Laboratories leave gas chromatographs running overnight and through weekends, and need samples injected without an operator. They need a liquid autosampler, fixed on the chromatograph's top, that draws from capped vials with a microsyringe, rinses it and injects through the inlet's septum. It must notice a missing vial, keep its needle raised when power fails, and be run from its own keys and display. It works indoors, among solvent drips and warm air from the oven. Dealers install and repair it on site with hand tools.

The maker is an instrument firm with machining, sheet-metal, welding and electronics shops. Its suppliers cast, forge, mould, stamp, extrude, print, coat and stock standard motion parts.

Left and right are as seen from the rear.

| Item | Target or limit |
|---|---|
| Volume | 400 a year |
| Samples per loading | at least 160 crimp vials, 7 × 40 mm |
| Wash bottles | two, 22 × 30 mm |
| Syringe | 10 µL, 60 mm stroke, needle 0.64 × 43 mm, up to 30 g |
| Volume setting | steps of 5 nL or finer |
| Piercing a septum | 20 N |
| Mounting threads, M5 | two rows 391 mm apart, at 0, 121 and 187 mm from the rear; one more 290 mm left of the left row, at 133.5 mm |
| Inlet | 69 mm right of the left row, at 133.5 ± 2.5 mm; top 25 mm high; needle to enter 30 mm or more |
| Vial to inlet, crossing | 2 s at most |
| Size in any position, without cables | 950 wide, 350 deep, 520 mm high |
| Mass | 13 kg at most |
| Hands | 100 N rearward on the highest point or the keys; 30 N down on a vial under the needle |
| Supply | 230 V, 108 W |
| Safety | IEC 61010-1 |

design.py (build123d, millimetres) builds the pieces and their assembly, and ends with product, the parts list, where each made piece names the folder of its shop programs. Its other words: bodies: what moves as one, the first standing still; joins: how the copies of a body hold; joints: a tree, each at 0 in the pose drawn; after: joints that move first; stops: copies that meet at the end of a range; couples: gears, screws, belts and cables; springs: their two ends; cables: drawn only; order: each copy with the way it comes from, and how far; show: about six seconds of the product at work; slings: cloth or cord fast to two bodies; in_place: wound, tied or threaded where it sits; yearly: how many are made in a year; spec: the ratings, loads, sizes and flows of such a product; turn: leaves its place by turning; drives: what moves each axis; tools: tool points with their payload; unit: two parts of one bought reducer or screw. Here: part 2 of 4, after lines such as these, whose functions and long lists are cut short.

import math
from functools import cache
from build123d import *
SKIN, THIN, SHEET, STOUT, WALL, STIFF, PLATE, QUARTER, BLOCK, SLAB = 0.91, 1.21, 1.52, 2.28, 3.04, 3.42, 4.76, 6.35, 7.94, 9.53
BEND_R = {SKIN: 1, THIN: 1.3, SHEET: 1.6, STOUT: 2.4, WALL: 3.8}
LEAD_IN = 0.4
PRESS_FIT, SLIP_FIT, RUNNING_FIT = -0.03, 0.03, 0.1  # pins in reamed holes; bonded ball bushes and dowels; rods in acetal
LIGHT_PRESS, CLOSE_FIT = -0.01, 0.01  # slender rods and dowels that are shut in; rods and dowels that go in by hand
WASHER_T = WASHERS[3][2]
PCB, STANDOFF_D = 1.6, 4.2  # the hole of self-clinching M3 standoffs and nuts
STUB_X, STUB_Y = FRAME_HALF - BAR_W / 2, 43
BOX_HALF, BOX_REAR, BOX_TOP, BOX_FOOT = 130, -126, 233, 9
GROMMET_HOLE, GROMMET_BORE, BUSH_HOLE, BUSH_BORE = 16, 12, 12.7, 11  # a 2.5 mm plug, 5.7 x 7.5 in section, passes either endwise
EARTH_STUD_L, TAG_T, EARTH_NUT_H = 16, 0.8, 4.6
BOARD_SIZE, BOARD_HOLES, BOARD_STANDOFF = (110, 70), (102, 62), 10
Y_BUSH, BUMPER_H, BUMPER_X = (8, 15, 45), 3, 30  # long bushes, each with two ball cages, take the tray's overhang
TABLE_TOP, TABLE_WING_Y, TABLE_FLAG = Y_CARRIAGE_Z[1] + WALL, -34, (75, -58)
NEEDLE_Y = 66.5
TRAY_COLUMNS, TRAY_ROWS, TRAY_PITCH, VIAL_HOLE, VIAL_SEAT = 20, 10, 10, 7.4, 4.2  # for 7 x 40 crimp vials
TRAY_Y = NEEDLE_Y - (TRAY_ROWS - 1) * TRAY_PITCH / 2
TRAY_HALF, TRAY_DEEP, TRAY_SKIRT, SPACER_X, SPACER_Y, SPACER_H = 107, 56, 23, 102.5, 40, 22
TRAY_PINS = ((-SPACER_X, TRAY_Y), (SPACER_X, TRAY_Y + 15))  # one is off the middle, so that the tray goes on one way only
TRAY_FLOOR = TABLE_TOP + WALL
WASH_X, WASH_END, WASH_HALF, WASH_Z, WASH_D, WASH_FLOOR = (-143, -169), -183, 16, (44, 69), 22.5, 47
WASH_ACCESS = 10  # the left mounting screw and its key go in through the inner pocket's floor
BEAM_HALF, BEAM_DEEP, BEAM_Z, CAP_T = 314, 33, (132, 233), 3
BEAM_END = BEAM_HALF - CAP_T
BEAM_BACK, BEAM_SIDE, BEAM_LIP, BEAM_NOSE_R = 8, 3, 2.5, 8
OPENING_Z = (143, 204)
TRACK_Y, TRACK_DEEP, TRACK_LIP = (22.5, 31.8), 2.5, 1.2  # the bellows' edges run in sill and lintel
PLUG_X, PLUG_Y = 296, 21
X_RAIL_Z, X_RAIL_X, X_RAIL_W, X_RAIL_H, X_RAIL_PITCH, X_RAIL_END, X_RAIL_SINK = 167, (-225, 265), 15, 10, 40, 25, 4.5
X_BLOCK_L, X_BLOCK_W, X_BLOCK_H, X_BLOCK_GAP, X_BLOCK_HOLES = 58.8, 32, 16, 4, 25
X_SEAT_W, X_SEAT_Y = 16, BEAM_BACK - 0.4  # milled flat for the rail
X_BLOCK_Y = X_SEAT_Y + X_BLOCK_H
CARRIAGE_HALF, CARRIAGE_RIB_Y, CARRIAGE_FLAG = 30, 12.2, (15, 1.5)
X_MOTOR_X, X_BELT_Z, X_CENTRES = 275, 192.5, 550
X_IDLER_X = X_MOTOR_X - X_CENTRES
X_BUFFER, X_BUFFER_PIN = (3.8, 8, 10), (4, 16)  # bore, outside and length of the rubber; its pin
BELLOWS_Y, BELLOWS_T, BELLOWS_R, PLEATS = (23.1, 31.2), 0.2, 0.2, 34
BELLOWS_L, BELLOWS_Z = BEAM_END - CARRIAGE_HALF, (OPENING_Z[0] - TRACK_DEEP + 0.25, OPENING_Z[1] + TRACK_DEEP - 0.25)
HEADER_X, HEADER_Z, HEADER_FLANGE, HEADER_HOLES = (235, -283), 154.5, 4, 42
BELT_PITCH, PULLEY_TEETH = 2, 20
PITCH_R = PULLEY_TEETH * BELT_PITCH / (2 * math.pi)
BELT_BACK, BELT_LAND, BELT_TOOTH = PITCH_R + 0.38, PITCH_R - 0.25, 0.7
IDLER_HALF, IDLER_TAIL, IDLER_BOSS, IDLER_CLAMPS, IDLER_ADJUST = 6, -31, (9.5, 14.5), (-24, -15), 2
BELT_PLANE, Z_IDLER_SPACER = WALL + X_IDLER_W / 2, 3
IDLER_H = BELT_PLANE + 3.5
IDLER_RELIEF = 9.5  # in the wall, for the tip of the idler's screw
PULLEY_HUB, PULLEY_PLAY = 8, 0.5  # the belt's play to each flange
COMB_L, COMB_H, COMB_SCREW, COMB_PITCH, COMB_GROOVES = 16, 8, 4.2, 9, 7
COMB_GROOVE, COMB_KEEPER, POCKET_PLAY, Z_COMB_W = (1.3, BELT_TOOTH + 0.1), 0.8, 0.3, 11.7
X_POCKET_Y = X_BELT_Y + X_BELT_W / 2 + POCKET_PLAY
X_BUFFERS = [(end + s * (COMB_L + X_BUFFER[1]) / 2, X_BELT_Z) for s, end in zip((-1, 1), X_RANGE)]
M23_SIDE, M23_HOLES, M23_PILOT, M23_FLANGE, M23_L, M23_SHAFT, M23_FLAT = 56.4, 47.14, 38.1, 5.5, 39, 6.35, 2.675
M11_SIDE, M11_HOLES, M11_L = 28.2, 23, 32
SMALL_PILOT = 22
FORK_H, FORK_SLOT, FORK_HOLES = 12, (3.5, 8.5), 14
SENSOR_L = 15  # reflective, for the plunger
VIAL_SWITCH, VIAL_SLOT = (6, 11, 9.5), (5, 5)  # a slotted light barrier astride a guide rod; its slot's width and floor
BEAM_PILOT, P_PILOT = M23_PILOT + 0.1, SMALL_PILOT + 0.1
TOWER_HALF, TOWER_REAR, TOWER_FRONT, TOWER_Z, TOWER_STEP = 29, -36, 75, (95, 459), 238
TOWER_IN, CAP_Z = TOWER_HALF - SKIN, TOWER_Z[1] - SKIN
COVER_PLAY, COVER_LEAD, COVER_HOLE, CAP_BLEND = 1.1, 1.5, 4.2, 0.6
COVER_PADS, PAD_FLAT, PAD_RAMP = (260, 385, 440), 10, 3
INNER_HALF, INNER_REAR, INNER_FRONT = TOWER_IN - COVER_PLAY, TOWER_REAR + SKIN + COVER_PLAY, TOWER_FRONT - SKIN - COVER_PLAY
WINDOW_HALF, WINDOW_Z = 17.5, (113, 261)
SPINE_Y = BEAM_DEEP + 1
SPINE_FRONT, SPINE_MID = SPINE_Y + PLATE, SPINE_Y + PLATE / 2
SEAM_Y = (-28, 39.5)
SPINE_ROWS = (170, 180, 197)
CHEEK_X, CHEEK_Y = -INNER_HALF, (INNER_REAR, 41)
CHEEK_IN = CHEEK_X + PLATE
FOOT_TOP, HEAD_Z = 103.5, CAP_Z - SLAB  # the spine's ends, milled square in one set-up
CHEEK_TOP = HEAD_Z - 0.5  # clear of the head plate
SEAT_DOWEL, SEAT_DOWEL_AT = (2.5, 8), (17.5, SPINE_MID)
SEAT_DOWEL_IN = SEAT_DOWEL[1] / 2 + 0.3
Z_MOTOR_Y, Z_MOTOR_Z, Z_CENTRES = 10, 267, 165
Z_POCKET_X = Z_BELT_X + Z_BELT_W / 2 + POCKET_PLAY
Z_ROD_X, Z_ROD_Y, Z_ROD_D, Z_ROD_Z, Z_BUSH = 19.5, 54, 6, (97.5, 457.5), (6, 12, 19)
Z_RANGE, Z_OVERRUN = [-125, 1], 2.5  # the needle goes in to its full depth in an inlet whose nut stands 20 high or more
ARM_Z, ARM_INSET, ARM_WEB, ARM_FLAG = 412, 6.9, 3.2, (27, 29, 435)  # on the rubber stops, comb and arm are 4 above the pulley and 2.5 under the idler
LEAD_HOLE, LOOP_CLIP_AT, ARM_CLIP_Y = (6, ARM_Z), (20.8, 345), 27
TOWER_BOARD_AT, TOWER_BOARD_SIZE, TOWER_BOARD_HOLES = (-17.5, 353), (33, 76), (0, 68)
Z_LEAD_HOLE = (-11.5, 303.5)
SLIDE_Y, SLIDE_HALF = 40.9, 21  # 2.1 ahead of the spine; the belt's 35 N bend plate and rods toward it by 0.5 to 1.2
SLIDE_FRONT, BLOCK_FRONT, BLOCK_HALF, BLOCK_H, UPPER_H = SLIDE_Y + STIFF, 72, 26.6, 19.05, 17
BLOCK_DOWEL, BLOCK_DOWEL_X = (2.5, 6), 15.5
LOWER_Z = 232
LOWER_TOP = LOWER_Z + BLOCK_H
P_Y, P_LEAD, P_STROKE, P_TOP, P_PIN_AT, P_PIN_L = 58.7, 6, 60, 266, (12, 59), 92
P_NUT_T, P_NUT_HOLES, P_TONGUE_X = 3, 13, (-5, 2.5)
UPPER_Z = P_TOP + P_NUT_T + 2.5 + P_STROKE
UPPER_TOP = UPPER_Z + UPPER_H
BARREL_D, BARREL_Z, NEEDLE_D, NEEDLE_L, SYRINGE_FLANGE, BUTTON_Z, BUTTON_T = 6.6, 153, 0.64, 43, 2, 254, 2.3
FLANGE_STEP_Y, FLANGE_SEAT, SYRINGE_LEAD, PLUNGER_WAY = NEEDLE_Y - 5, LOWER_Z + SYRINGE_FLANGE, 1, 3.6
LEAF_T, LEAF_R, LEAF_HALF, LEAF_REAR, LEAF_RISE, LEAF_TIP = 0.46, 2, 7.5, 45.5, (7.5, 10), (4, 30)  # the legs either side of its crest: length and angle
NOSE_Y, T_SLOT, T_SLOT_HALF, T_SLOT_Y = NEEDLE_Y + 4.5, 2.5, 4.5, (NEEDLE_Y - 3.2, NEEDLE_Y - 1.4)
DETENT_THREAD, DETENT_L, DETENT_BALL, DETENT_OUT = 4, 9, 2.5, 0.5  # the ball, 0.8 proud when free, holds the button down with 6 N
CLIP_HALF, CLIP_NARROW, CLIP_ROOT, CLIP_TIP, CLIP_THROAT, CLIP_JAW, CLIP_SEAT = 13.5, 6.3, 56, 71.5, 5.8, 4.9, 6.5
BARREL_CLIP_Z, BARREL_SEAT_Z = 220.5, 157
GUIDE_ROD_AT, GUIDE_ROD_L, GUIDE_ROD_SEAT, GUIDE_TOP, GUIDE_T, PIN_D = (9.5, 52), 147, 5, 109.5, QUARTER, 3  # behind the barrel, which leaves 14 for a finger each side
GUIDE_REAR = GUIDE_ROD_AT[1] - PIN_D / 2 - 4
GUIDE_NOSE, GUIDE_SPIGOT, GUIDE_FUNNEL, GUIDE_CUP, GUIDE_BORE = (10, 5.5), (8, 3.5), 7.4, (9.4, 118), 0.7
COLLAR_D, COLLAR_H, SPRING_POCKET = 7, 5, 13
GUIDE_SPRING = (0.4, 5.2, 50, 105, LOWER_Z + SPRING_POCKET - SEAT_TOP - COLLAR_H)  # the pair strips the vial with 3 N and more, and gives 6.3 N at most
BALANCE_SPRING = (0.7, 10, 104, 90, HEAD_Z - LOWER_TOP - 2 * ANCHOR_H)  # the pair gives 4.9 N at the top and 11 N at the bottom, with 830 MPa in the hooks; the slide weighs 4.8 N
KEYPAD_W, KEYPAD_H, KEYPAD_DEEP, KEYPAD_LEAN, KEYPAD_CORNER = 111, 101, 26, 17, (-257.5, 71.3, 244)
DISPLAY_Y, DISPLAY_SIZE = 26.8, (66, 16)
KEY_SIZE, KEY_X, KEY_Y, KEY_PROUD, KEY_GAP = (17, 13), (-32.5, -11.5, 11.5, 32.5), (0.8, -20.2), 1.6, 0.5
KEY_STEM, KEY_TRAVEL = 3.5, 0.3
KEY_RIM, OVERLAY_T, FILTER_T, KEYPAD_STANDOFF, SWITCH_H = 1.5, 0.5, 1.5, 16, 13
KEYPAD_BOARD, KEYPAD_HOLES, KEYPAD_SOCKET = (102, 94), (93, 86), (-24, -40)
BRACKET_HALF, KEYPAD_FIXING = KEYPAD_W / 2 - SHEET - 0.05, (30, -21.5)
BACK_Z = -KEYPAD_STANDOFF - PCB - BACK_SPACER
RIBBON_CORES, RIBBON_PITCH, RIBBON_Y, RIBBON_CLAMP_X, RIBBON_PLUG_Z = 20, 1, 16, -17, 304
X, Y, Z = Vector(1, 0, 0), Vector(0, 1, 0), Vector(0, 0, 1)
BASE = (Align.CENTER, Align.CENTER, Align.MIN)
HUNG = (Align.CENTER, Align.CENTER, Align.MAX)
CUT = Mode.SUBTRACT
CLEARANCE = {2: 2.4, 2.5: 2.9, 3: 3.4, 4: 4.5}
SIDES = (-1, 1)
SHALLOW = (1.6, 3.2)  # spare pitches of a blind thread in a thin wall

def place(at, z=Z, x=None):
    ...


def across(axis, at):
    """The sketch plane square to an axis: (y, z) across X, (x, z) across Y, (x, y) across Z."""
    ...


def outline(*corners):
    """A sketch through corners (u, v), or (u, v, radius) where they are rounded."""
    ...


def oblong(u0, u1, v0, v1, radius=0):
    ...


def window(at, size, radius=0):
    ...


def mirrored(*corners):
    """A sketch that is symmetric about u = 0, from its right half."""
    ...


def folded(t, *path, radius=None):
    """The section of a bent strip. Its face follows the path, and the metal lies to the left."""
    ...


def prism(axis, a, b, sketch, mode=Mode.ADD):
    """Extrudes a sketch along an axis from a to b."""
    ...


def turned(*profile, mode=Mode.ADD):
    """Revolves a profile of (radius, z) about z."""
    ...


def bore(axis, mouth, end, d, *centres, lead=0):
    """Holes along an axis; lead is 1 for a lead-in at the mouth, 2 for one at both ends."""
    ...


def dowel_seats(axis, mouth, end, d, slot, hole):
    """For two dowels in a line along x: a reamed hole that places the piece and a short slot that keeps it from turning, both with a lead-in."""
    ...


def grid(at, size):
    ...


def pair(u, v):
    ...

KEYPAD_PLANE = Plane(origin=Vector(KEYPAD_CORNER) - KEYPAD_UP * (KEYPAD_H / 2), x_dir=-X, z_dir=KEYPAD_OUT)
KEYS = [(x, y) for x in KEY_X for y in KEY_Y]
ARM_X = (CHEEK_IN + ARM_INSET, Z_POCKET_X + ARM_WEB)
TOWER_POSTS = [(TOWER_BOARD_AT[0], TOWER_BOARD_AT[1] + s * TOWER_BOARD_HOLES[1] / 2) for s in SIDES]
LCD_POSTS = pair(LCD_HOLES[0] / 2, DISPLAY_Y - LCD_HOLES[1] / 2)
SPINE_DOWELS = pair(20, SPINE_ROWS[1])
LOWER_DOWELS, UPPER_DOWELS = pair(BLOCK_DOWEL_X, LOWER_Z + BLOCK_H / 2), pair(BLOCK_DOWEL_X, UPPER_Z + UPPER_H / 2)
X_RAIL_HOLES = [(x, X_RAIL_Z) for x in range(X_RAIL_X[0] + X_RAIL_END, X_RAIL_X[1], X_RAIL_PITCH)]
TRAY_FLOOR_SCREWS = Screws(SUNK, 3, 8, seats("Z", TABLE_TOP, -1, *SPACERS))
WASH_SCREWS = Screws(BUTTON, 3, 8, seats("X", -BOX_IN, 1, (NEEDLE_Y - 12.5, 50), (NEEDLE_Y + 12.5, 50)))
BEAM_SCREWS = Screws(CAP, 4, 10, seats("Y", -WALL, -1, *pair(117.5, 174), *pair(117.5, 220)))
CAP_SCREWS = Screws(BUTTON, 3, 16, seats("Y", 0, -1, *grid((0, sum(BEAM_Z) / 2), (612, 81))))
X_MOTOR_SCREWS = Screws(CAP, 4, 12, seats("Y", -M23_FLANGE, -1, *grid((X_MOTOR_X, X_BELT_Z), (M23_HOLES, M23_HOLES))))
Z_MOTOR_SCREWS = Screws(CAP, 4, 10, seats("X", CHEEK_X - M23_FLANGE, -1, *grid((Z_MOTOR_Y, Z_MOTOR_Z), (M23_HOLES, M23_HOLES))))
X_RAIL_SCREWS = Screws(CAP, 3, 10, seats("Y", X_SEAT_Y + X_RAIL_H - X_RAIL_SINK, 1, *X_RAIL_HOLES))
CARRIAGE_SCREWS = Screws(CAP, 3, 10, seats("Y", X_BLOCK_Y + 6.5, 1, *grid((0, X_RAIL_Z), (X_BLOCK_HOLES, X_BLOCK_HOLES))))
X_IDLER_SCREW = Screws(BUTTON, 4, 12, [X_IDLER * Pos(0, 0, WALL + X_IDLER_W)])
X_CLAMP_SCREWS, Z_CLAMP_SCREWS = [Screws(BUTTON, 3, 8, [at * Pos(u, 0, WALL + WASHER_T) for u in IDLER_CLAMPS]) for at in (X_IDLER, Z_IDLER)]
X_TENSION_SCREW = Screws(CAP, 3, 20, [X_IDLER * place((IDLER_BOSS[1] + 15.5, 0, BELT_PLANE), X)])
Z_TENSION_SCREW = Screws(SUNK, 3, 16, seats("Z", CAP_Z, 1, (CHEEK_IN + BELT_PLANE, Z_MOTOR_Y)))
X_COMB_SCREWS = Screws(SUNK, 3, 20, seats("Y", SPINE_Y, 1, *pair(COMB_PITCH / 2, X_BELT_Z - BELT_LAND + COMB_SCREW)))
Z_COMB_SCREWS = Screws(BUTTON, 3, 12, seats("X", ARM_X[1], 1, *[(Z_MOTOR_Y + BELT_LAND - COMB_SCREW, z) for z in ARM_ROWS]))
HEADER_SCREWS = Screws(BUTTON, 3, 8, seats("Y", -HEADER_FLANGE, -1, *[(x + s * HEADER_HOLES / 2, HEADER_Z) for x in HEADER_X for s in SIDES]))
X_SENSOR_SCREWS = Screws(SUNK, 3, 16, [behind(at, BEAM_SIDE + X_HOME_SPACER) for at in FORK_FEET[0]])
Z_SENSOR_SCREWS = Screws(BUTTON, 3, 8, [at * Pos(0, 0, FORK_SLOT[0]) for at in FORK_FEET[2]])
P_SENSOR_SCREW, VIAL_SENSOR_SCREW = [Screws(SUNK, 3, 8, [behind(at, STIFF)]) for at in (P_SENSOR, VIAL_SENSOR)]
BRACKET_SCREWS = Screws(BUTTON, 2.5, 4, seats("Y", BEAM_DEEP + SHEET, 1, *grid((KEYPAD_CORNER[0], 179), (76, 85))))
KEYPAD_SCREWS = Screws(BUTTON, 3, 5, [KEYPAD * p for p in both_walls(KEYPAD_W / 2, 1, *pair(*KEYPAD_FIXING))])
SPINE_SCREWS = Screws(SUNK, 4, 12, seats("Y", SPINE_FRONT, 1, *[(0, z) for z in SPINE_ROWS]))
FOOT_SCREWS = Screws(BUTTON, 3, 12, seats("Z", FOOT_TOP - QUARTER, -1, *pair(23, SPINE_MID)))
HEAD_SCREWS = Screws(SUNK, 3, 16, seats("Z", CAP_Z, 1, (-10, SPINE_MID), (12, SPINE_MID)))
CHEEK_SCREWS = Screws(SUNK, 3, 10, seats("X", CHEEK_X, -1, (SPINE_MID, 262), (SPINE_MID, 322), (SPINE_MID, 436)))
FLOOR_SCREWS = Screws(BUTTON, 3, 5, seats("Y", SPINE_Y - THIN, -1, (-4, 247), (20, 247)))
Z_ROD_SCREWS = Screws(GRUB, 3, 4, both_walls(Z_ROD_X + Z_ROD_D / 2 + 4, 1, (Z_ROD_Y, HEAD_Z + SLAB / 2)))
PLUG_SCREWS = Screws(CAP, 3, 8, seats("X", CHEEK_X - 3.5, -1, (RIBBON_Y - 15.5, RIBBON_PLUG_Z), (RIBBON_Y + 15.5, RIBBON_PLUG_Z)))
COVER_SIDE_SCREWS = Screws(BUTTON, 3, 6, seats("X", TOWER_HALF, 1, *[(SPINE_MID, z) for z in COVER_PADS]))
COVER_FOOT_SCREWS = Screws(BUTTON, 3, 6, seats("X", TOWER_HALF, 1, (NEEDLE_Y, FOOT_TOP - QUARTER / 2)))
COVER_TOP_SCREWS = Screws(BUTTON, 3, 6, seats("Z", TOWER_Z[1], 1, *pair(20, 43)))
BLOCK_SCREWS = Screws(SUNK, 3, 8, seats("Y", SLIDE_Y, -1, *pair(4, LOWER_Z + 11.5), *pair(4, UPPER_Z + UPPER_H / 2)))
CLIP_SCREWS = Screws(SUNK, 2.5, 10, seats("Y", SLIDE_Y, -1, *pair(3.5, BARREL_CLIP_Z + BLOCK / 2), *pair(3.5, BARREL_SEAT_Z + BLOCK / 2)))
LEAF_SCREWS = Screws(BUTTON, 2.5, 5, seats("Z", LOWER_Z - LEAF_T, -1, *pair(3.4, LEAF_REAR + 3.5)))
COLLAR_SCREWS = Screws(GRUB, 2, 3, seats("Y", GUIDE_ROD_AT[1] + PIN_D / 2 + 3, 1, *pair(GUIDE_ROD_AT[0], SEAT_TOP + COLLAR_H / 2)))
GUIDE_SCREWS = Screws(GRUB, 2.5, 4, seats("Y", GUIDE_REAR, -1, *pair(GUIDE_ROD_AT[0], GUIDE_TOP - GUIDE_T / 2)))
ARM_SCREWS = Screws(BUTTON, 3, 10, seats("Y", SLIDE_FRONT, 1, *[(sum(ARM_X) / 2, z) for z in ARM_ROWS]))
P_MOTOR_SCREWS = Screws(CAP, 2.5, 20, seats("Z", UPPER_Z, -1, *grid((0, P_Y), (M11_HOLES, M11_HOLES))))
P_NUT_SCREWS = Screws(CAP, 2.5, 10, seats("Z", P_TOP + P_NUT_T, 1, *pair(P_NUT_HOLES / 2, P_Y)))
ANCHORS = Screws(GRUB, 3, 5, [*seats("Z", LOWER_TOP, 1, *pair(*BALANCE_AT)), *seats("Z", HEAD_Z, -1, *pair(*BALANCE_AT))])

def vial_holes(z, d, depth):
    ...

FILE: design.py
def make_tray_floor():
    with BuildPart() as floor:  # its holes seat the vials' conical tips
        prism("Z", TABLE_TOP, TRAY_FLOOR, window((0, TRAY_Y), (2 * TRAY_HALF, 2 * TRAY_DEEP - 5), 3))
        bore("Z", TABLE_TOP, TRAY_FLOOR, 4.3, *TRAY_PINS, lead=1)
        TRAY_FLOOR_SCREWS.clear(WALL)
        vial_holes(TRAY_FLOOR, VIAL_SEAT, WALL)
    return floor.part


def make_wash_holder():
    rear, front = NEEDLE_Y - WASH_HALF, NEEDLE_Y + WASH_HALF
    with BuildPart() as holder:
        prism("Z", *WASH_Z, outline((-BOX_HALF, rear), (-BOX_HALF, front), (WASH_END, front, 6), (WASH_END, rear, 6)))
        bore("Z", WASH_Z[1], WASH_FLOOR, WASH_D, *[(x, NEEDLE_Y) for x in WASH_X], lead=1)
        bore("Z", WASH_Z[0], WASH_FLOOR, WASH_ACCESS, (-STUB_X, NEEDLE_Y))
        WASH_SCREWS.tap(WALL)
    return holder.part


# ---------------------------------------------------------------- beam and X axis


def track_corners(edge, way):
    """The channel for one edge of the bellows, from the beam's face inward; way is +1 in the lintel."""
    (rear, front), floor = TRACK_Y, edge + way * TRACK_DEEP
    return [(BEAM_DEEP, edge, 0.5), (front, edge, 0.5), (front, floor, 0.4), (rear, floor, 0.4), (rear, edge, 0.5), (rear - TRACK_LIP, edge, 0.5)]


def beam_corners():
    (low, high), (sill, lintel), lip, rib = BEAM_Z, OPENING_Z, BEAM_DEEP - BEAM_LIP, TRACK_Y[0] - TRACK_LIP
    shelf = lintel + TRACK_DEEP + BEAM_LIP
    return [(0, low, 1), (BEAM_DEEP, low, 1), *track_corners(sill, -1), (rib, low + BEAM_SIDE, 0.5), (BEAM_BACK, low + BEAM_SIDE, 0.5),
            (BEAM_BACK, high - BEAM_SIDE, 0.5), (lip, high - BEAM_SIDE, BEAM_NOSE_R - BEAM_LIP), (lip, shelf, 1), (rib, shelf, 1), *track_corners(lintel, 1)[::-1], (BEAM_DEEP, high, BEAM_NOSE_R), (0, high, 1)]


def make_beam():
    with BuildPart() as beam:
        prism("X", -BEAM_END, BEAM_END, outline(*beam_corners()))
        prism("Y", X_SEAT_Y, BEAM_BACK, window((0, X_RAIL_Z), (2 * BEAM_END, X_SEAT_W)), CUT)
        bore("Y", 0, BEAM_BACK, BEAM_PILOT, (X_MOTOR_X, X_BELT_Z), lead=1)
        bore("Y", 0, BEAM_BACK, 8, *[(x, HEADER_Z) for x in HEADER_X])
        bore("Y", BEAM_BACK, 1.5, X_BUFFER_PIN[0] + PRESS_FIT, *X_BUFFERS, lead=1)
        bore("Y", BEAM_BACK, BEAM_BACK - 1.5, IDLER_RELIEF, (X_IDLER_X, X_BELT_Z))
        CAP_SCREWS.clear(BEAM_BACK)
        X_SENSOR_SCREWS.clear(BEAM_SIDE)
        X_RAIL_SCREWS.tap(X_RAIL_H - X_RAIL_SINK, SHALLOW)
        X_CLAMP_SCREWS.tap(WALL + WASHER_T, SHALLOW)
        BEAM_SCREWS.tap_through(WALL, BEAM_BACK)
        X_MOTOR_SCREWS.tap_through(M23_FLANGE, BEAM_BACK)
        HEADER_SCREWS.tap_through(HEADER_FLANGE, BEAM_BACK)
        BRACKET_SCREWS.tap(SHEET)
    return beam.part


def end_cap(side):
    low, high = BEAM_Z
    with BuildPart() as cap:
        prism("X", side * BEAM_END, side * BEAM_HALF, outline((0, low, 1), (BEAM_DEEP, low, 1), (BEAM_DEEP, high, BEAM_NOSE_R), (0, high, 1)))
        prism("X", side * PLUG_X, side * BEAM_END, oblong(BEAM_BACK, PLUG_Y, low + BEAM_SIDE + 0.1, high - BEAM_SIDE - 0.1, 2))
        CAP_SCREWS.tap(BEAM_BACK)
        X_TENSION_SCREW.clear(BEAM_HALF - PLUG_X)
        X_TENSION_SCREW.counterbore(6, BEAM_HALF - PLUG_X)
    return cap.part


def make_motor_end_cap():
    return end_cap(1)


def make_idler_end_cap():
    return end_cap(-1)


def make_x_carriage():
    sill, lintel, run, shoulder = OPENING_Z[0] + 1, OPENING_Z[1] - 1, X_BELT_Z - BELT_BACK, X_RAIL_Z + X_BLOCK_W / 2
    flag_y, flag_t = CARRIAGE_FLAG
    with BuildPart() as carriage:  # its rib lies on the block and backs the belt; the fin below is the home switch's flag
        prism("X", -CARRIAGE_HALF, CARRIAGE_HALF, outline(
            (flag_y, sill), (SPINE_Y, sill), (SPINE_Y, lintel), (X_BLOCK_Y, lintel), (X_BLOCK_Y, run + 10), (X_POCKET_Y, run + 10), (X_POCKET_Y, run),
            (CARRIAGE_RIB_Y, run), (CARRIAGE_RIB_Y, shoulder), (X_BLOCK_Y, shoulder), (X_BLOCK_Y, sill + flag_t), (flag_y, sill + flag_t)))
        bore("Y", SPINE_Y, SPINE_Y - 7, PIN_D + PRESS_FIT, *SPINE_DOWELS, lead=1)
        CARRIAGE_SCREWS.clear(SPINE_Y - X_BLOCK_Y)
        CARRIAGE_SCREWS.counterbore(6, SPINE_Y - X_BLOCK_Y)
        SPINE_SCREWS.tap_through(PLATE, SPINE_Y - X_BLOCK_Y)
        X_COMB_SCREWS.clear(SPINE_Y - X_POCKET_Y)
    return carriage.part


@cache
def make_idler_slide():
    with BuildPart() as slide:  # a screw in its boss draws the belt tight, and two screws in its slot then clamp it to the wall
        prism("Z", 0, WALL, oblong(IDLER_TAIL, IDLER_BOSS[1], -IDLER_HALF, IDLER_HALF))
        prism("Z", WALL, IDLER_H, oblong(*IDLER_BOSS, -IDLER_HALF, IDLER_HALF))
        with BuildSketch():
            with Locations((sum(IDLER_CLAMPS) / 2, 0)):
                SlotCenterToCenter(IDLER_CLAMPS[1] - IDLER_CLAMPS[0] + 2 * IDLER_ADJUST, CLEARANCE[3])
        extrude(amount=WALL, mode=CUT)
        bore("Z", WALL, 0, X_IDLER_SCREW.d, (0, 0))
        bore("X", *IDLER_BOSS[::-1], X_TENSION_SCREW.d, (0, BELT_PLANE))
    return slide.part


def belt_comb(wide):
    width, deep = COMB_GROOVE
    with BuildPart() as comb:  # traps seven teeth of the belt; the grooves' blind ends keep them from slipping out
        Box(COMB_L, wide, COMB_H, align=HUNG)
        with BuildSketch():
            with Locations((0, -COMB_KEEPER - 1)):
                with GridLocations(BELT_PITCH, 1, COMB_GROOVES, 1):
                    RectangleRounded(width, wide + 2, 0.6)
        extrude(amount=-deep, mode=CUT)
        bore("Y", -wide / 2, wide / 2, 3, *pair(COMB_PITCH / 2, -COMB_SCREW))
    return comb.part


def make_belt_comb():
    return belt_comb(BLOCK)


def make_z_comb():
    return belt_comb(Z_COMB_W)


@cache
def make_bellows():
    """Pleated along x from 0; each end lies flat, for its tape."""
    (rear, front), flank = BELLOWS_Y, BELLOWS_L / (2 * PLEATS)
    tips = [(flank * k + 0.5 * flank * (k == 0) - 0.5 * flank * (k == 2 * PLEATS), rear if k % 2 else front) for k in range(2 * PLEATS + 1)]
    with BuildPart() as bellows:
        prism("Z", 0, BELLOWS_Z[1] - BELLOWS_Z[0], folded(BELLOWS_T, (BELLOWS_L, rear), (BELLOWS_L, front), *tips[::-1], (0, front), (0, rear), radius=BELLOWS_R))
    return bellows.part


def sleeve(bore_d, outer_d, length):
    with BuildPart() as tube:
        Cylinder(outer_d / 2, length, align=BASE)
        Hole(bore_d / 2)
    return tube.part


Z_BUFFER = (Z_ROD_D - 0.2, 9, LOWER_Z + Z_RANGE[0] - FOOT_TOP)  # bore, outside and length


def make_x_buffer():
    return sleeve(*X_BUFFER)


def make_z_buffer():
    return sleeve(*Z_BUFFER)


# ---------------------------------------------------------------- keypad


def make_keypad_bracket():
    left, right = KEYPAD_CORNER[0] - BRACKET_HALF, KEYPAD_CORNER[0] + BRACKET_HALF
    upper, lower = (KEYPAD_PLANE.from_local_coords((0, v, -14)) for v in (46, -46))
    low, high, root = BEAM_Z[0] + 0.5, BEAM_Z[1] - 6, BEAM_DEEP + 5
    with BuildPart() as bracket:
        prism("Z", low, upper.Z + 1, folded(SHEET, (left, lower.Y + 1), (left, BEAM_DEEP), (right, BEAM_DEEP), (right, lower.Y + 1)))
        prism("X", left, right, outline((BEAM_DEEP, low), (root, low), (lower.Y, lower.Z, 2), (upper.Y, upper.Z, 2), (root, high), (BEAM_DEEP, high)), Mode.INTERSECT)
        BRACKET_SCREWS.clear(SHEET)
        KEYPAD_SCREWS.clinch(SHEET, SHEET + 0.5)
    return bracket.part


def key_windows(low, high, gap):
    for at in KEYS:
        prism("Z", low, high, window(at, [v + 2 * gap for v in KEY_SIZE], 2 + gap), CUT)


def make_keypad_housing():
    w, h, bend = KEYPAD_W / 2, KEYPAD_H / 2, BEND_R[SHEET] + SHEET
    with BuildPart() as housing:
        prism("Y", bend - h, h - bend, folded(SHEET, (w, -KEYPAD_DEEP), (w, 0), (-w, 0), (-w, -KEYPAD_DEEP)))
        prism("X", bend - w, w - bend, folded(SHEET, (h, -KEYPAD_DEEP), (h, 0), (-h, 0), (-h, -KEYPAD_DEEP)))
        for side in SIDES:  # the side flanges run on to close the corners
            prism("X", side * w, side * (w - SHEET), oblong(-h, h, -KEYPAD_DEEP, -bend - 1))
            prism("Y", side * h, side * (h - SHEET), oblong(SHEET + 0.45 - w, w - SHEET - 0.45, -KEYPAD_DEEP, -bend - 1))
        prism("Z", -SHEET, 0, window((0, DISPLAY_Y), [v + 2.4 for v in DISPLAY_SIZE], 1), CUT)
        key_windows(-SHEET, 0, KEY_GAP)
        bore("Z", 0, -SHEET, STANDOFF_D, *grid((0, 0), KEYPAD_HOLES))
        bore("X", -w, w, CLEARANCE[3], *pair(*KEYPAD_FIXING))
    return housing.part


def make_keypad_back():
    with BuildPart() as back:
        prism("Z", BACK_Z - SKIN, BACK_Z, window((0, 0), (KEYPAD_BOARD[0] - 1, KEYPAD_H - 2 * SHEET - 0.6), 1))
        prism("Z", BACK_Z - SKIN, BACK_Z, window(KEYPAD_SOCKET, (22, 9), 1), CUT)
        bore("Z", BACK_Z - SKIN, BACK_Z, CLEARANCE[3], *grid((0, 0), KEYPAD_HOLES))
    return back.part


def make_overlay():
    with BuildPart() as overlay:
        prism("Z", 0, OVERLAY_T, window((0, 0), (KEYPAD_W - 7, KEYPAD_H - 7), 2))
        prism("Z", 0, OVERLAY_T, window((0, DISPLAY_Y), [v - 1 for v in DISPLAY_SIZE], 1), CUT)
        key_windows(0, OVERLAY_T, KEY_GAP + 0.1)
    return overlay.part


def make_filter():
    with BuildPart() as pane:
        prism("Z", -FILTER_T, 0, window((0, 0), [v + 2 for v in DISPLAY_SIZE], 1))
    return pane.part


@cache
def make_key():
    under, top = KEYPAD_STANDOFF - SWITCH_H, KEYPAD_STANDOFF - SWITCH_H + KEY_PROUD
    rim, socket = under - SHEET - KEY_GAP, (KEY_STEM - 0.06) / 2
    with BuildPart() as key:
        prism("Z", 0, rim, window((0, 0), [v + 2 * KEY_RIM for v in KEY_SIZE], 2))  # keeps it behind the face, and so on its stem
        with BuildSketch(Plane.XY.offset(rim)):
            RectangleRounded(*KEY_SIZE, 2)
        extrude(amount=top - rim, taper=1)
        fillet(key.edges().group_by(Axis.Z)[-1], 0.8)
        with BuildSketch():  # cored out round the socket that grips the switch's stem
            RectangleRounded(KEY_SIZE[0] - 3, KEY_SIZE[1] - 3, 1)
        extrude(amount=top - 1.6, taper=1, mode=CUT)
        turned((socket, -2), (2.75, -2), (2.75, 0), (2.8, top - 1.5), (1.3, top - 1.5), (1.35, 0), (socket, 0))
        fillet(key.edges().filter_by_position(Axis.Z, top - 1.61, top - 1.59), 0.5)
    return key.part


def bare_board(size, holes, *more):
    with BuildPart() as board:
        prism("Z", 0, PCB, window((0, 0), size))
        bore("Z", 0, PCB, 3.2, *sorted(set(grid((0, 0), holes))))
        for d, centres in more:
            bore("Z", 0, PCB, d, *centres)
    return board.part


def make_driver_board():
    return bare_board(BOARD_SIZE, BOARD_HOLES)


def make_controller_board():
    return bare_board(BOARD_SIZE, BOARD_HOLES)


def make_tower_board():
    return bare_board(TOWER_BOARD_SIZE, TOWER_BOARD_HOLES)


def make_keypad_board():
    return bare_board(KEYPAD_BOARD, KEYPAD_HOLES, (2.2, LCD_POSTS))


# ---------------------------------------------------------------- tower


def make_spine():
    slot = (ARM_X[0] - 1, LEAD_HOLE[0] + BUSH_HOLE / 2 + 1, ARM_Z - COMB_L / 2 + Z_RANGE[0] - Z_OVERRUN, ARM_Z + COMB_L / 2 + Z_RANGE[1] + 1.5)
    flat, ramp = PAD_FLAT / 2, PAD_FLAT / 2 + PAD_RAMP
    pads = [corner for z in COVER_PADS for corner in ((INNER_HALF, z - ramp), (TOWER_IN, z - flat), (TOWER_IN, z + flat), (INNER_HALF, z + ramp))]
    with BuildPart() as spine:
        prism("Y", SPINE_Y, SPINE_FRONT, outline((CHEEK_X, FOOT_TOP), (INNER_HALF, FOOT_TOP), *pads, (INNER_HALF, HEAD_Z), (CHEEK_IN, HEAD_Z), (CHEEK_IN, TOWER_STEP), (CHEEK_X, TOWER_STEP)))
        prism("Y", SPINE_Y, SPINE_FRONT, oblong(*slot, 1.5), CUT)
        bore("Y", SPINE_Y, SPINE_FRONT, PIN_D + SLIP_FIT, *SPINE_DOWELS, lead=1)
        for end, way in ((FOOT_TOP, 1), (HEAD_Z, -1)):
            bore("Z", end, end + way * SEAT_DOWEL_IN, SEAT_DOWEL[0] + LIGHT_PRESS, *pair(*SEAT_DOWEL_AT), lead=1)
        SPINE_SCREWS.clear(PLATE)
        Z_SENSOR_SCREWS.tap_through(FORK_SLOT[0], PLATE)
        FLOOR_SCREWS.tap_through(THIN, PLATE)
        FOOT_SCREWS.tap(QUARTER)
        HEAD_SCREWS.tap(SLAB)
        CHEEK_SCREWS.tap(PLATE)
        COVER_SIDE_SCREWS.tap(SKIN)
    return spine.part


def make_cheek():
    rear, front = CHEEK_Y
    with BuildPart() as cheek:  # carries the Z motor and stiffens the spine
        prism("X", CHEEK_X, CHEEK_IN, outline((rear, TOWER_STEP), (front, TOWER_STEP), (front, CHEEK_TOP), (-2, CHEEK_TOP), (rear, 388, 10)))
        bore("X", CHEEK_X, CHEEK_IN, M23_PILOT + 0.2, (Z_MOTOR_Y, Z_MOTOR_Z))
        bore("X", CHEEK_X, CHEEK_IN, BUSH_HOLE, Z_LEAD_HOLE)
        bore("X", CHEEK_X, CHEEK_IN, IDLER_RELIEF, (Z_MOTOR_Y, Z_MOTOR_Z + Z_CENTRES))
        prism("X", CHEEK_X, CHEEK_IN, window((RIBBON_Y, RIBBON_PLUG_Z), (22, 7), 2), CUT)
        bore("X", CHEEK_X, CHEEK_IN, STANDOFF_D, *TOWER_POSTS)
        CHEEK_SCREWS.clear(PLATE)
        Z_MOTOR_SCREWS.tap_through(M23_FLANGE, PLATE)
        Z_CLAMP_SCREWS.tap_through(WALL + WASHER_T, PLATE)
        PLUG_SCREWS.tap_through(3.5, PLATE)
    return cheek.part


def make_tower_floor():
    with BuildPart() as floor:  # keeps fingers from the belt
        prism("X", CHEEK_IN + 0.3, INNER_HALF, folded(THIN, (CHEEK_Y[0], TOWER_STEP), (SPINE_Y, TOWER_STEP), (SPINE_Y, TOWER_STEP + 14)))
        FLOOR_SCREWS.clear(THIN)
    return floor.part

def make_foot_plate():
    rear, lug = SPINE_Y - 0.5, CLIP_HALF + 1
    with BuildPart() as foot:
        prism("Z", FOOT_TOP - QUARTER, FOOT_TOP, outline((-INNER_HALF, rear, 1.5), (TOWER_IN, rear, 1.5), (TOWER_IN, INNER_FRONT, 2), (-INNER_HALF, INNER_FRONT, 2)))
        prism("Z", FOOT_TOP - QUARTER, FOOT_TOP, mirrored((lug, SPINE_FRONT, 0.5), (lug, INNER_FRONT, 2), (lug + 3, INNER_FRONT), (lug + 3, TOWER_FRONT)), CUT)
        prism("Y", rear, INNER_FRONT, outline((INNER_HALF, FOOT_TOP), (TOWER_IN, FOOT_TOP - COVER_PLAY), (TOWER_IN, FOOT_TOP)), CUT)  # the cover's lead-in
        dowel_seats("Z", FOOT_TOP, FOOT_TOP - SEAT_DOWEL_IN, SEAT_DOWEL[0], *pair(*SEAT_DOWEL_AT))
        bore("Z", FOOT_TOP, FOOT_TOP - QUARTER, Z_ROD_D + CLOSE_FIT, *pair(Z_ROD_X, Z_ROD_Y), lead=1)
        FOOT_SCREWS.clear(QUARTER)
        COVER_FOOT_SCREWS.tap(SKIN)
    return foot.part


def make_head_plate():
    with BuildPart() as head:
        prism("Z", HEAD_Z, CAP_Z, oblong(-INNER_HALF, INNER_HALF, -2, INNER_FRONT, 2))
        chamfer(head.edges().group_by(Axis.Z)[-1], COVER_LEAD)  # leads the cover on, and clears the root of its cap's weld
        dowel_seats("Z", HEAD_Z, HEAD_Z + SEAT_DOWEL_IN, SEAT_DOWEL[0], *pair(*SEAT_DOWEL_AT))
        bore("Z", HEAD_Z, CAP_Z, Z_ROD_D + CLOSE_FIT, *pair(Z_ROD_X, Z_ROD_Y), lead=1)
        HEAD_SCREWS.clear(SLAB)
        Z_TENSION_SCREW.clear(SLAB)
        COVER_TOP_SCREWS.tap_through(SKIN, SLAB)
        ANCHORS.tap_through(0, SLAB)
        Z_ROD_SCREWS.tap_through(-2, 7)
    return head.part


def make_front_shell():
    w, (low, high) = TOWER_HALF, WINDOW_Z
    with BuildPart() as shell:  # the welded seams, ground flush
        prism("Z", TOWER_Z[0], CAP_Z, folded(SKIN, (w, SEAM_Y[0]), (w, TOWER_FRONT), (-w, TOWER_FRONT), (-w, SEAM_Y[1])))
        prism("X", -w, w, oblong(TOWER_REAR, SPINE_Y, TOWER_Z[0], TOWER_STEP), CUT)
        prism("Y", TOWER_FRONT - SKIN, TOWER_FRONT, mirrored((WINDOW_HALF, low, 3), (WINDOW_HALF, high, 7)), CUT)
        COVER_SIDE_SCREWS.clear(SKIN, d=COVER_HOLE)
        COVER_FOOT_SCREWS.clear(SKIN, d=COVER_HOLE)
    return shell.part


def make_rear_shell():
    w = TOWER_HALF
    with BuildPart() as shell:
        prism("Z", TOWER_STEP, CAP_Z, folded(SKIN, (-w, SEAM_Y[1]), (-w, TOWER_REAR), (w, TOWER_REAR), (w, SEAM_Y[0])))
        prism("X", -w, -TOWER_IN, oblong(Z_MOTOR_Y - M23_SIDE / 2 - 1, TOWER_FRONT, 0, RIBBON_PLUG_Z + 8, 2), CUT)
    return shell.part


def make_tower_cap():
    with BuildPart() as cap:
        prism("Z", CAP_Z, TOWER_Z[1], oblong(-TOWER_HALF, TOWER_HALF, TOWER_REAR, TOWER_FRONT, BEND_R[SKIN] + SKIN))
        fillet(cap.edges().group_by(Axis.Z)[-1], CAP_BLEND)  # dressed round with the weld
        COVER_TOP_SCREWS.clear(SKIN, d=COVER_HOLE)
    return cap.part


# ---------------------------------------------------------------- syringe slide and plunger drive


def make_slide_plate():
    narrow, wide, top = CLIP_HALF - 0.5, SLIDE_HALF, HEAD_Z - BUMPER_H - Z_RANGE[1]
    with BuildPart() as plate:
        prism("Y", SLIDE_Y, SLIDE_FRONT, mirrored((narrow, BARREL_SEAT_Z - 1, 2), (narrow, LOWER_Z, 2), (wide, LOWER_Z, 2), (wide, ARM_Z + 12, 3), (6, ARM_Z + 28, 3), (6, top, 1)))
        prism("Y", SLIDE_Y, SLIDE_FRONT, oblong(-5, 5, SPINE_ROWS[0] - 4.7, SPINE_ROWS[-1] + 5, 4.5), CUT)  # the way to the tower's three screws
        bore("Y", SLIDE_Y, SLIDE_FRONT, BUSH_HOLE, LEAD_HOLE)
        for dowels in (LOWER_DOWELS, UPPER_DOWELS):
            dowel_seats("Y", SLIDE_FRONT, SLIDE_Y, BLOCK_DOWEL[0], *dowels)
        for screws in (BLOCK_SCREWS, CLIP_SCREWS, ARM_SCREWS, P_SENSOR_SCREW, VIAL_SENSOR_SCREW):
            screws.clear(STIFF)
    return plate.part


def make_lower_block():
    with BuildPart() as block:
        prism("Z", LOWER_Z, LOWER_TOP, mirrored((BLOCK_HALF, SLIDE_FRONT, 1.5), (BLOCK_HALF, BLOCK_FRONT, 2), (PLUNGER_WAY, BLOCK_FRONT, 1), (PLUNGER_WAY, P_Y - PLUNGER_WAY, 3.5)))
        prism("X", -BLOCK_HALF, BLOCK_HALF, outline((FLANGE_STEP_Y, LOWER_Z), (BLOCK_FRONT, LOWER_Z), (BLOCK_FRONT, FLANGE_SEAT + SYRINGE_LEAD),
                                                    (BLOCK_FRONT - SYRINGE_LEAD, FLANGE_SEAT), (FLANGE_STEP_Y, FLANGE_SEAT)), CUT)  # the seat of the syringe's flange, with its lead-in
        bore("Z", LOWER_TOP, LOWER_Z, Z_BUSH[1] + SLIP_FIT, *pair(Z_ROD_X, Z_ROD_Y), lead=1)
        bore("Z", LOWER_TOP, LOWER_TOP - 6, PIN_D + LIGHT_PRESS, *pair(*P_PIN_AT), lead=1)
        bore("Z", LOWER_Z, LOWER_TOP, 3.2, *pair(*GUIDE_ROD_AT))
        bore("Z", LOWER_Z, LOWER_Z + SPRING_POCKET, 5.8, *pair(*GUIDE_ROD_AT))
        bore("Y", SLIDE_FRONT, SLIDE_Y + BLOCK_DOWEL[1] + 0.3, BLOCK_DOWEL[0] + LIGHT_PRESS, *LOWER_DOWELS, lead=1)
        BLOCK_SCREWS.tap(STIFF)
        LEAF_SCREWS.tap(LEAF_T)
        ANCHORS.tap(0)
    return block.part


def make_upper_block():
    ear, half, front = Z_ROD_Y + 7.5, M11_SIDE / 2 + 0.4, P_Y + M11_SIDE / 2
    with BuildPart() as block:
        prism("Z", UPPER_Z, UPPER_TOP, mirrored((BLOCK_HALF, SLIDE_FRONT, 1.5), (BLOCK_HALF, ear, 3), (half, ear, 3.5), (half, front, 1.5)))
        bore("Z", UPPER_Z, UPPER_TOP, Z_BUSH[1] + SLIP_FIT, *pair(Z_ROD_X, Z_ROD_Y), lead=1)
        bore("Z", UPPER_TOP, UPPER_TOP - 2.2, P_PILOT, (0, P_Y), lead=1)
        bore("Z", UPPER_TOP, UPPER_Z, 7, (0, P_Y))
        bore("Z", UPPER_Z, UPPER_Z + 6.5, PIN_D + SLIP_FIT, *pair(*P_PIN_AT), lead=1)
        bore("Y", SLIDE_FRONT, SLIDE_Y + BLOCK_DOWEL[1] + 0.3, BLOCK_DOWEL[0] + LIGHT_PRESS, *UPPER_DOWELS, lead=1)
        P_MOTOR_SCREWS.clear(UPPER_H)
        BLOCK_SCREWS.tap(STIFF)
    return block.part


def make_flange_leaf():
    (rise, up), (tip, down), outer = LEAF_RISE, LEAF_TIP, LEAF_R + LEAF_T
    slant = lambda length, angle: Vector(length, 0).rotate(Axis.Z, angle)
    crest = Vector(NEEDLE_Y, LOWER_Z - outer) + slant(outer / math.cos(math.radians((up + down) / 2)), 90 - (down - up) / 2)
    valley = crest - slant(rise, up)
    knee = (valley.X - (LOWER_Z - valley.Y) / math.tan(math.radians(up)), LOWER_Z)
    with BuildPart() as leaf:  # a fork whose crest presses the syringe's flange on its seat
        prism("X", -LEAF_HALF, LEAF_HALF, folded(LEAF_T, crest + slant(tip, -down), crest, valley, knee, (LEAF_REAR, LOWER_Z), radius=LEAF_R))
        prism("Z", LOWER_Z - tip, LOWER_Z + 1, mirrored((CLIP_NARROW, LEAF_REAR), (CLIP_NARROW, FLANGE_STEP_Y - 1), (LEAF_HALF, FLANGE_STEP_Y + 1), (LEAF_HALF, TOWER_FRONT)), Mode.INTERSECT)
        prism("Z", LOWER_Z - tip, LOWER_Z + 1, oblong(-PLUNGER_WAY, PLUNGER_WAY, NEEDLE_Y - PLUNGER_WAY, TOWER_FRONT + 5, 2), CUT)
        LEAF_SCREWS.clear(LEAF_T)
    return leaf.part


def barrel_clip(low, lugs):
    """Two springy jaws that snap round the syringe's barrel and grip it with 3 N each, with or without lugs for the guide rods."""
    throat = CLIP_THROAT / 2
    root = [(CLIP_HALF, SLIDE_FRONT), (CLIP_HALF, CLIP_ROOT, 3)] if lugs else [(CLIP_NARROW, SLIDE_FRONT), (CLIP_NARROW, CLIP_ROOT - 3, 3)]
    with BuildPart() as clip:
        prism("Z", low, low + BLOCK, mirrored(*root, (CLIP_JAW, CLIP_ROOT, 2.6), (CLIP_JAW, CLIP_TIP, 0.5), (throat + 1, CLIP_TIP), (throat, CLIP_TIP - 2.2), (throat, CLIP_ROOT, 2.6)))
        bore("Z", low, low + BLOCK, CLIP_SEAT, (0, NEEDLE_Y))
        if lugs:
            bore("Z", low, low + BLOCK, PIN_D + RUNNING_FIT, *pair(*GUIDE_ROD_AT), lead=1)
        CLIP_SCREWS.tap(STIFF)
    return clip.part


def make_upper_clip():
    return barrel_clip(BARREL_CLIP_Z, lugs=False)


def make_lower_clip():
    return barrel_clip(BARREL_SEAT_Z, lugs=True)


def make_belt_arm():
    left, right = ARM_X
    back, top, (rear, front, tip) = Z_MOTOR_Y + BELT_BACK, ARM_Z + COMB_L / 2, ARM_FLAG
    with BuildPart() as arm:  # the fin on top is the home switch's flag
        prism("Z", top - COMB_L, top, outline((right, SLIDE_Y), (left, SLIDE_Y), (left, back), (Z_POCKET_X, back), (Z_POCKET_X, back - 9.5), (right, back - 9.5)))
        prism("X", left, right, outline((rear - 4, ARM_Z), (front + 4, ARM_Z), (front + 4, top), (front, top, 3.3), (front, tip), (rear, tip), (rear, top, 3.3), (rear - 4, top)))
        Z_COMB_SCREWS.clear(ARM_WEB)
        ARM_SCREWS.tap(STIFF)
    return arm.part


def make_plunger_carriage():
    tongue, rear, front = SLIDE_FRONT + 6.2, P_PIN_AT[1] - 4, P_PIN_AT[1] + 4
    (left, right), wing = P_TONGUE_X, [(15.5, rear, 2), (15.5, front, 2), (7.5, front, 2.6), (7.5, NOSE_Y, 1.5)]
    with BuildPart() as carriage:  # the tongue behind passes the home switch, beside the vial switch
        prism("Z", LOWER_TOP, P_TOP, outline((left, rear, 2.6), (left, tongue, 1), (right, tongue, 1), (right, rear, 2.6), *wing, *[(-x, y, r) for x, y, r in wing[::-1]]))
        bore("Z", P_TOP, P_TOP - 8.5, 8.1, (0, P_Y), lead=1)
        bore("Z", P_TOP, LOWER_TOP, 6.5, (0, P_Y))
        bore("Z", P_TOP, LOWER_TOP, PIN_D + RUNNING_FIT, *pair(*P_PIN_AT), lead=1)
        prism("Y", T_SLOT_Y[0], NOSE_Y, oblong(-T_SLOT_HALF, T_SLOT_HALF, BUTTON_Z, BUTTON_Z + T_SLOT, 1.2), CUT)  # T-slot for the plunger's button
        prism("Y", T_SLOT_Y[1], NOSE_Y, oblong(-T_SLOT / 2, T_SLOT / 2, LOWER_TOP, BUTTON_Z + 1), CUT)
        with BuildSketch(across("Y", NOSE_Y)):  # its lead-in
            with Locations((0, BUTTON_Z + T_SLOT / 2)):
                SlotOverall(2 * (T_SLOT_HALF + SYRINGE_LEAD), T_SLOT + 2 * SYRINGE_LEAD)
        extrude(amount=SYRINGE_LEAD + 0.2, taper=45, mode=CUT)
        bore("Z", P_TOP, BUTTON_Z + 1, DETENT_THREAD, (0, NEEDLE_Y), lead=1)
        P_NUT_SCREWS.tap(P_NUT_T)
    return carriage.part


def make_needle_guide():
    low, (x, y), half = GUIDE_TOP - GUIDE_T, GUIDE_ROD_AT, GUIDE_SPIGOT[0] / 2 + 2.5
    with BuildPart() as guide:  # each rod stands on its hole's floor, and a cup-point set screw from behind bites into it
        prism("Z", low, GUIDE_TOP, mirrored((x + 3.5, GUIDE_REAR, 2), (x + 3.5, y + 4, 3), (half, NEEDLE_Y - 3, 3), (half, NEEDLE_Y + 6, 4)))
        bore("Z", GUIDE_TOP, GUIDE_TOP - GUIDE_ROD_SEAT, PIN_D + CLOSE_FIT, *pair(x, y), lead=1)
        GUIDE_SCREWS.tap_through(0, y - GUIDE_REAR)
        bore("Z", low, GUIDE_TOP, GUIDE_SPIGOT[0] + PRESS_FIT, (0, NEEDLE_Y), lead=1)
    return guide.part


def make_guide_nose():
    (d, length), (spigot, seat), (cup, angle), hole = GUIDE_NOSE, GUIDE_SPIGOT, GUIDE_CUP, GUIDE_BORE / 2
    with BuildPart() as nose:  # passes between two caps; its cup centres one, and its funnel leads the needle into the bore
        turned((cup / 2, -length), (d / 2, -length), (d / 2, 0), (spigot / 2, 0), (spigot / 2, seat), (GUIDE_FUNNEL / 2, seat),
               (hole, seat - GUIDE_FUNNEL / 2 + hole), (hole, (cup / 2 - hole) / math.tan(math.radians(angle / 2)) - length))
    return nose.part


def coil(wire, outer, coils, free, fitted):
    return sleeve(outer - 2 * wire, outer, fitted)


@cache
def make_guide_spring():
    return coil(*GUIDE_SPRING)


@cache
def make_balance_spring():
    return coil(*BALANCE_SPRING)  # two keep the needle up when the motor is off


# ---------------------------------------------------------------- bought parts


@cache
def make_rod(d, length, end=0.5):
    with BuildPart() as rod:
        turned((0, 0), (d / 2 - end, 0), (d / 2, end), (d / 2, length - end), (d / 2 - end, length), (0, length))
    return rod.part


@cache
def make_ball_bush(shaft, outer, length):
    hole, r, edge = shaft / 2 + 0.02, outer / 2, 0.02 * outer
    with BuildPart() as bush:
        turned((hole, 0), (r - edge, 0), (r, edge), (r, length - edge), (r - edge, length), (hole, length))
    return bush.part


@cache
def make_round_motor(outlet):
    r = M23_SIDE / 2 - 0.2
    with BuildPart() as motor:
        prism("Z", -M23_FLANGE, 0, window((0, 0), (M23_SIDE, M23_SIDE), 4))
        turned((0, 1.6), (M23_PILOT / 2 - 0.3, 1.6), (M23_PILOT / 2, 1.3), (M23_PILOT / 2, -1), (r, -1), (r, -11), (r - 0.3, -11), (r - 0.3, -28), (r, -28),
               (r, 1.5 - M23_L), (r - 1.5, -M23_L), (6, -M23_L), (6, 1 - M23_L), (0, 1 - M23_L))
        with Locations(Rot(0, 0, outlet) * place((r - 1, 0, -9.5), X)):  # the lead's grommet
            Cone(4, 3.2, 4.5, align=BASE)
        bore("Z", 1.6, -M23_L, M23_SHAFT + 0.1, (0, 0))
        bore("Z", 0, -M23_FLANGE, CLEARANCE[4], *grid((0, 0), (M23_HOLES, M23_HOLES)))
    return motor.part


@cache
def make_motor_plate():
    r = M23_SIDE / 2 - 0.5
    with BuildPart() as plate:  # the motor's bright type plate
        revolve(oblong(r, r + 0.3, -25, -14).moved(Rot(0, 0, -45) * Plane.XZ.location), Axis.Z, 80)
    return plate.part


@cache
def make_motor_shaft():
    r = M23_SHAFT / 2
    with BuildPart() as shaft:
        turned((0, 0.5 - M23_L), (r, 0.5 - M23_L), (r, 20.6), (r - 0.4, 21), (0, 21))
        prism("Z", 4, 21, oblong(-r, r, M23_FLAT, r), CUT)
    return shaft.part


@cache
def make_square_motor(side, length, holes, thread, deep, shaft, socket):
    with BuildPart() as motor:
        Box(side, side, length, align=HUNG)
        chamfer(motor.edges().filter_by(Axis.Z), side / 12)
        Cylinder(SMALL_PILOT / 2, 2, align=BASE)
        bore("Z", 2, -8, shaft + 0.1, (0, 0))
        bore("Z", 0, -deep, thread, *grid((0, 0), (holes, holes)))
        if socket:
            prism("Y", side / 2 - 4, side / 2, window((0, 6 - length), (13, 5)), CUT)  # keyed, for the lead
    return motor.part


def make_x_rail():
    half, waist, top = X_RAIL_W / 2, X_RAIL_W / 2 - 1.2, X_SEAT_Y + X_RAIL_H
    with BuildPart() as rail:
        prism("X", *X_RAIL_X, oblong(X_SEAT_Y, top, X_RAIL_Z - half, X_RAIL_Z + half))
        for side in SIDES:  # ball tracks
            prism("X", *X_RAIL_X, oblong(top - 4.2, top - 1.8, X_RAIL_Z + side * waist, X_RAIL_Z + side * half), CUT)
        bore("Y", top, X_SEAT_Y, 3.5, *X_RAIL_HOLES)
        bore("Y", top, top - X_RAIL_SINK, 6, *X_RAIL_HOLES)
    return rail.part


def make_x_block():
    half, waist, top, end = X_RAIL_W / 2 + 0.03, X_RAIL_W / 2 - 1.17, X_SEAT_Y + X_RAIL_H, X_BLOCK_L / 2
    with BuildPart() as block:
        prism("X", -end, end, oblong(X_SEAT_Y + X_BLOCK_GAP, X_BLOCK_Y, X_RAIL_Z - X_BLOCK_W / 2, X_RAIL_Z + X_BLOCK_W / 2))
        prism("X", -end, end, oblong(X_SEAT_Y, top + 0.3, X_RAIL_Z - half, X_RAIL_Z + half), CUT)
        for side in SIDES:
            prism("X", -end, end, oblong(top - 4.17, top - 1.83, X_RAIL_Z + side * waist, X_RAIL_Z + side * half))
        bore("Y", X_BLOCK_Y, X_BLOCK_Y - 4, 3, *grid((0, X_RAIL_Z), (X_BLOCK_HOLES, X_BLOCK_HOLES)))
    return block.part


@cache
def make_collar():
    with BuildPart() as collar:  # seats the spring, and stops the guide on the lower clip
        add(sleeve(PIN_D + 0.02, COLLAR_D, COLLAR_H))
        bore("Y", 0, COLLAR_D / 2, COLLAR_SCREWS.d, (0, COLLAR_H / 2))
    return collar.part


def make_ball_plunger():
    r = DETENT_THREAD / 2
    with BuildPart() as plunger:
        turned((0, -DETENT_L), (r - LEAD_IN, -DETENT_L), (r, LEAD_IN - DETENT_L), (r, 0), (0, 0))
        with Locations((0, 0, DETENT_BALL / 2 - DETENT_OUT - DETENT_L)):
            Sphere(DETENT_BALL / 2)
        Box(DETENT_THREAD, 0.6, 1, align=HUNG, mode=CUT)
    return plunger.part


def make_y_nut():
    with BuildPart() as nut:
        turned((4.05, -10), (5.1, -10), (5.1, 0), (11, 0), (11, 3.5), (5.1, 3.5), (5.1, 5), (4.05, 5))
        bore("Z", 0, 3.5, 3.5, *pair(8, 0), (0, 8), (0, -8))
    return nut.part


def make_p_nut():
    with BuildPart() as nut:
        prism("Z", 0, P_NUT_T, window((0, 0), (18.5, 8), 3))
        Cylinder(3.98, 8, align=HUNG)
        bore("Z", P_NUT_T, -8, 6.1, (0, 0))
        bore("Z", P_NUT_T, 0, 2.7, *pair(P_NUT_HOLES / 2, 0))
    return nut.part


def toothed_rim(low, high):
    with BuildSketch(Plane.XY.offset(low)) as rim:
        Circle(BELT_LAND)
        with PolarLocations(BELT_LAND, PULLEY_TEETH, start_angle=180 / PULLEY_TEETH):
            Rectangle(2 * (BELT_TOOTH + 0.05), 1.2, mode=CUT)
    extrude(rim.sketch, amount=high - low)


def make_pulley(belt):
    flange = PULLEY_HUB + belt + 2 * PULLEY_PLAY
    with BuildPart() as pulley:
        Cylinder(8, PULLEY_HUB, align=BASE)
        toothed_rim(PULLEY_HUB, flange)
        with Locations((0, 0, flange)):
            Cylinder(8, 1, align=BASE)
        bore("Z", 0, flange + 1, M23_SHAFT, (0, 0), lead=1)
        for axis in "XY":
            bore(axis, 0, 8, 3, (0, 3.5))
    return pulley.part


def make_idler_wheel(wide):
    with BuildPart() as wheel:
        toothed_rim(1, wide - 1)
        with Locations((0, 0, 0.6), (0, 0, wide - 0.6)):
            Cylinder(8.5, 0.8)
        Hole(3.3)
    return wheel.part


def make_belt(centres, wide):
    """Round pulleys at the origin and at x = centres, its width about z = 0."""
    def point(s, radius):
        half, s = divmod(s, centres + math.pi * PITCH_R)
        angle = max(s - centres, 0) / PITCH_R
        x, y = min(s, centres) + radius * math.sin(angle), radius * math.cos(angle)
        return (centres - x, -y) if half else (x, y)

    tooth = [(-0.62, BELT_LAND), (-0.35, BELT_LAND - BELT_TOOTH), (0.35, BELT_LAND - BELT_TOOTH), (0.62, BELT_LAND)]
    count = round(2 * centres / BELT_PITCH) + PULLEY_TEETH
    inside = Wire.make_polygon([point((k + 0.5) * BELT_PITCH + u, radius) for k in range(count) for u, radius in tooth])
    with BuildPart() as belt:
        with BuildSketch() as back:
            SlotCenterPoint((centres / 2, 0), (0, 0), 2 * BELT_BACK)
        prism("Z", -wide / 2, wide / 2, Face(back.face().outer_wire(), [inside]))
    return belt.part


@cache
def make_bumper():
    with BuildPart() as bumper:
        Cone(4.2, 5, BUMPER_H, align=HUNG)
    return bumper.part


@cache
def make_hexagon(flats, length, thread):
    with BuildPart() as hexagon:
        with BuildSketch():
            RegularPolygon(flats / 2, 6, major_radius=False)
            Circle(thread / 2, mode=CUT)
        extrude(amount=length)
    return hexagon.part


@cache
def make_post(flats, high):
    with BuildPart() as post:  # M3 stud below, M3 hole above
        add(make_hexagon(flats, high, 3))
        Cylinder(1.5, 5, align=HUNG)
        Cylinder(1.6, 0.5, align=BASE)
    return post.part


@cache
def make_grommet(panel):
    r, hole = GROMMET_HOLE / 2, GROMMET_BORE / 2
    with BuildPart() as grommet:
        turned((hole, 2), (r + 2, 2, 1), (r + 2, 0), (r, 0), (r, -panel), (r + 1.2, -panel), (r + 1.2, -panel - 0.6), (r - 0.4, -panel - 2), (hole, -panel - 2))
    return grommet.part


def make_lead_bush(panel):
    r, hole = BUSH_HOLE / 2, BUSH_BORE / 2
    with BuildPart() as bush:  # four barbed fingers snap behind the panel
        turned((hole, 1), (r + 1, 1), (r + 1, 0), (r, 0), (r, -panel), (r + 0.3, -panel), (r - 0.3, -panel - 1.4), (hole, -panel - 1.4))
        for size in ((0.8, 2 * r + 1), (2 * r + 1, 0.8)):
            Box(*size, panel + 1.4, align=HUNG, mode=CUT)
    return bush.part


@cache
def make_clinch_nut():
    with BuildPart() as nut:
        turned((1.5, -0.9), (STANDOFF_D / 2, -0.9), (STANDOFF_D / 2, 0), (3.15, 0), (3.15, 1.5), (1.5, 1.5))
    return nut.part


@cache
def make_flange_nut():
    with BuildPart() as nut:
        add(make_hexagon(7, EARTH_NUT_H, 4))
        turned((2, 0), (5, 0), (5, 0.8), (3.5, 1.5), (2, 1.5))
    return nut.part


def make_sensor():
    with BuildPart() as sensor:  # emitter and receiver look along +z from one end; the lead leaves at the other
        Box(SENSOR_L, 7, 5, align=BASE)
        bore("Z", 0, 5, 3, (0, 0))
        bore("Z", 5, 4.5, 2.4, (5, -1.6), (5, 1.6))
    return sensor.part


def make_vial_switch():
    (long, wide, high), (slot, floor) = VIAL_SWITCH, VIAL_SLOT
    with BuildPart() as switch:  # its beam crosses the slot on the guide rod's axis
        Box(long, wide, high, align=BASE)
        prism("X", -long / 2, long / 2, oblong(-slot / 2, slot / 2, floor, high), CUT)
        bore("Z", 0, floor, 3, (0, 0))
    return switch.part


@cache
def make_fork():
    with BuildPart() as fork:  # the flag passes along x, and cuts the beam 7 ahead of the screws
        prism("Z", 0, FORK_SLOT[0], window((0, 0), (FORK_HOLES + 6, 6), 1))
        prism("X", -3, 3, oblong(-3, 9, 0, FORK_H))
        prism("X", -3, 3, oblong(1, 9, *FORK_SLOT), CUT)
        bore("Z", 0, FORK_SLOT[0], 3.2, *pair(FORK_HOLES / 2, 0))
    return fork.part
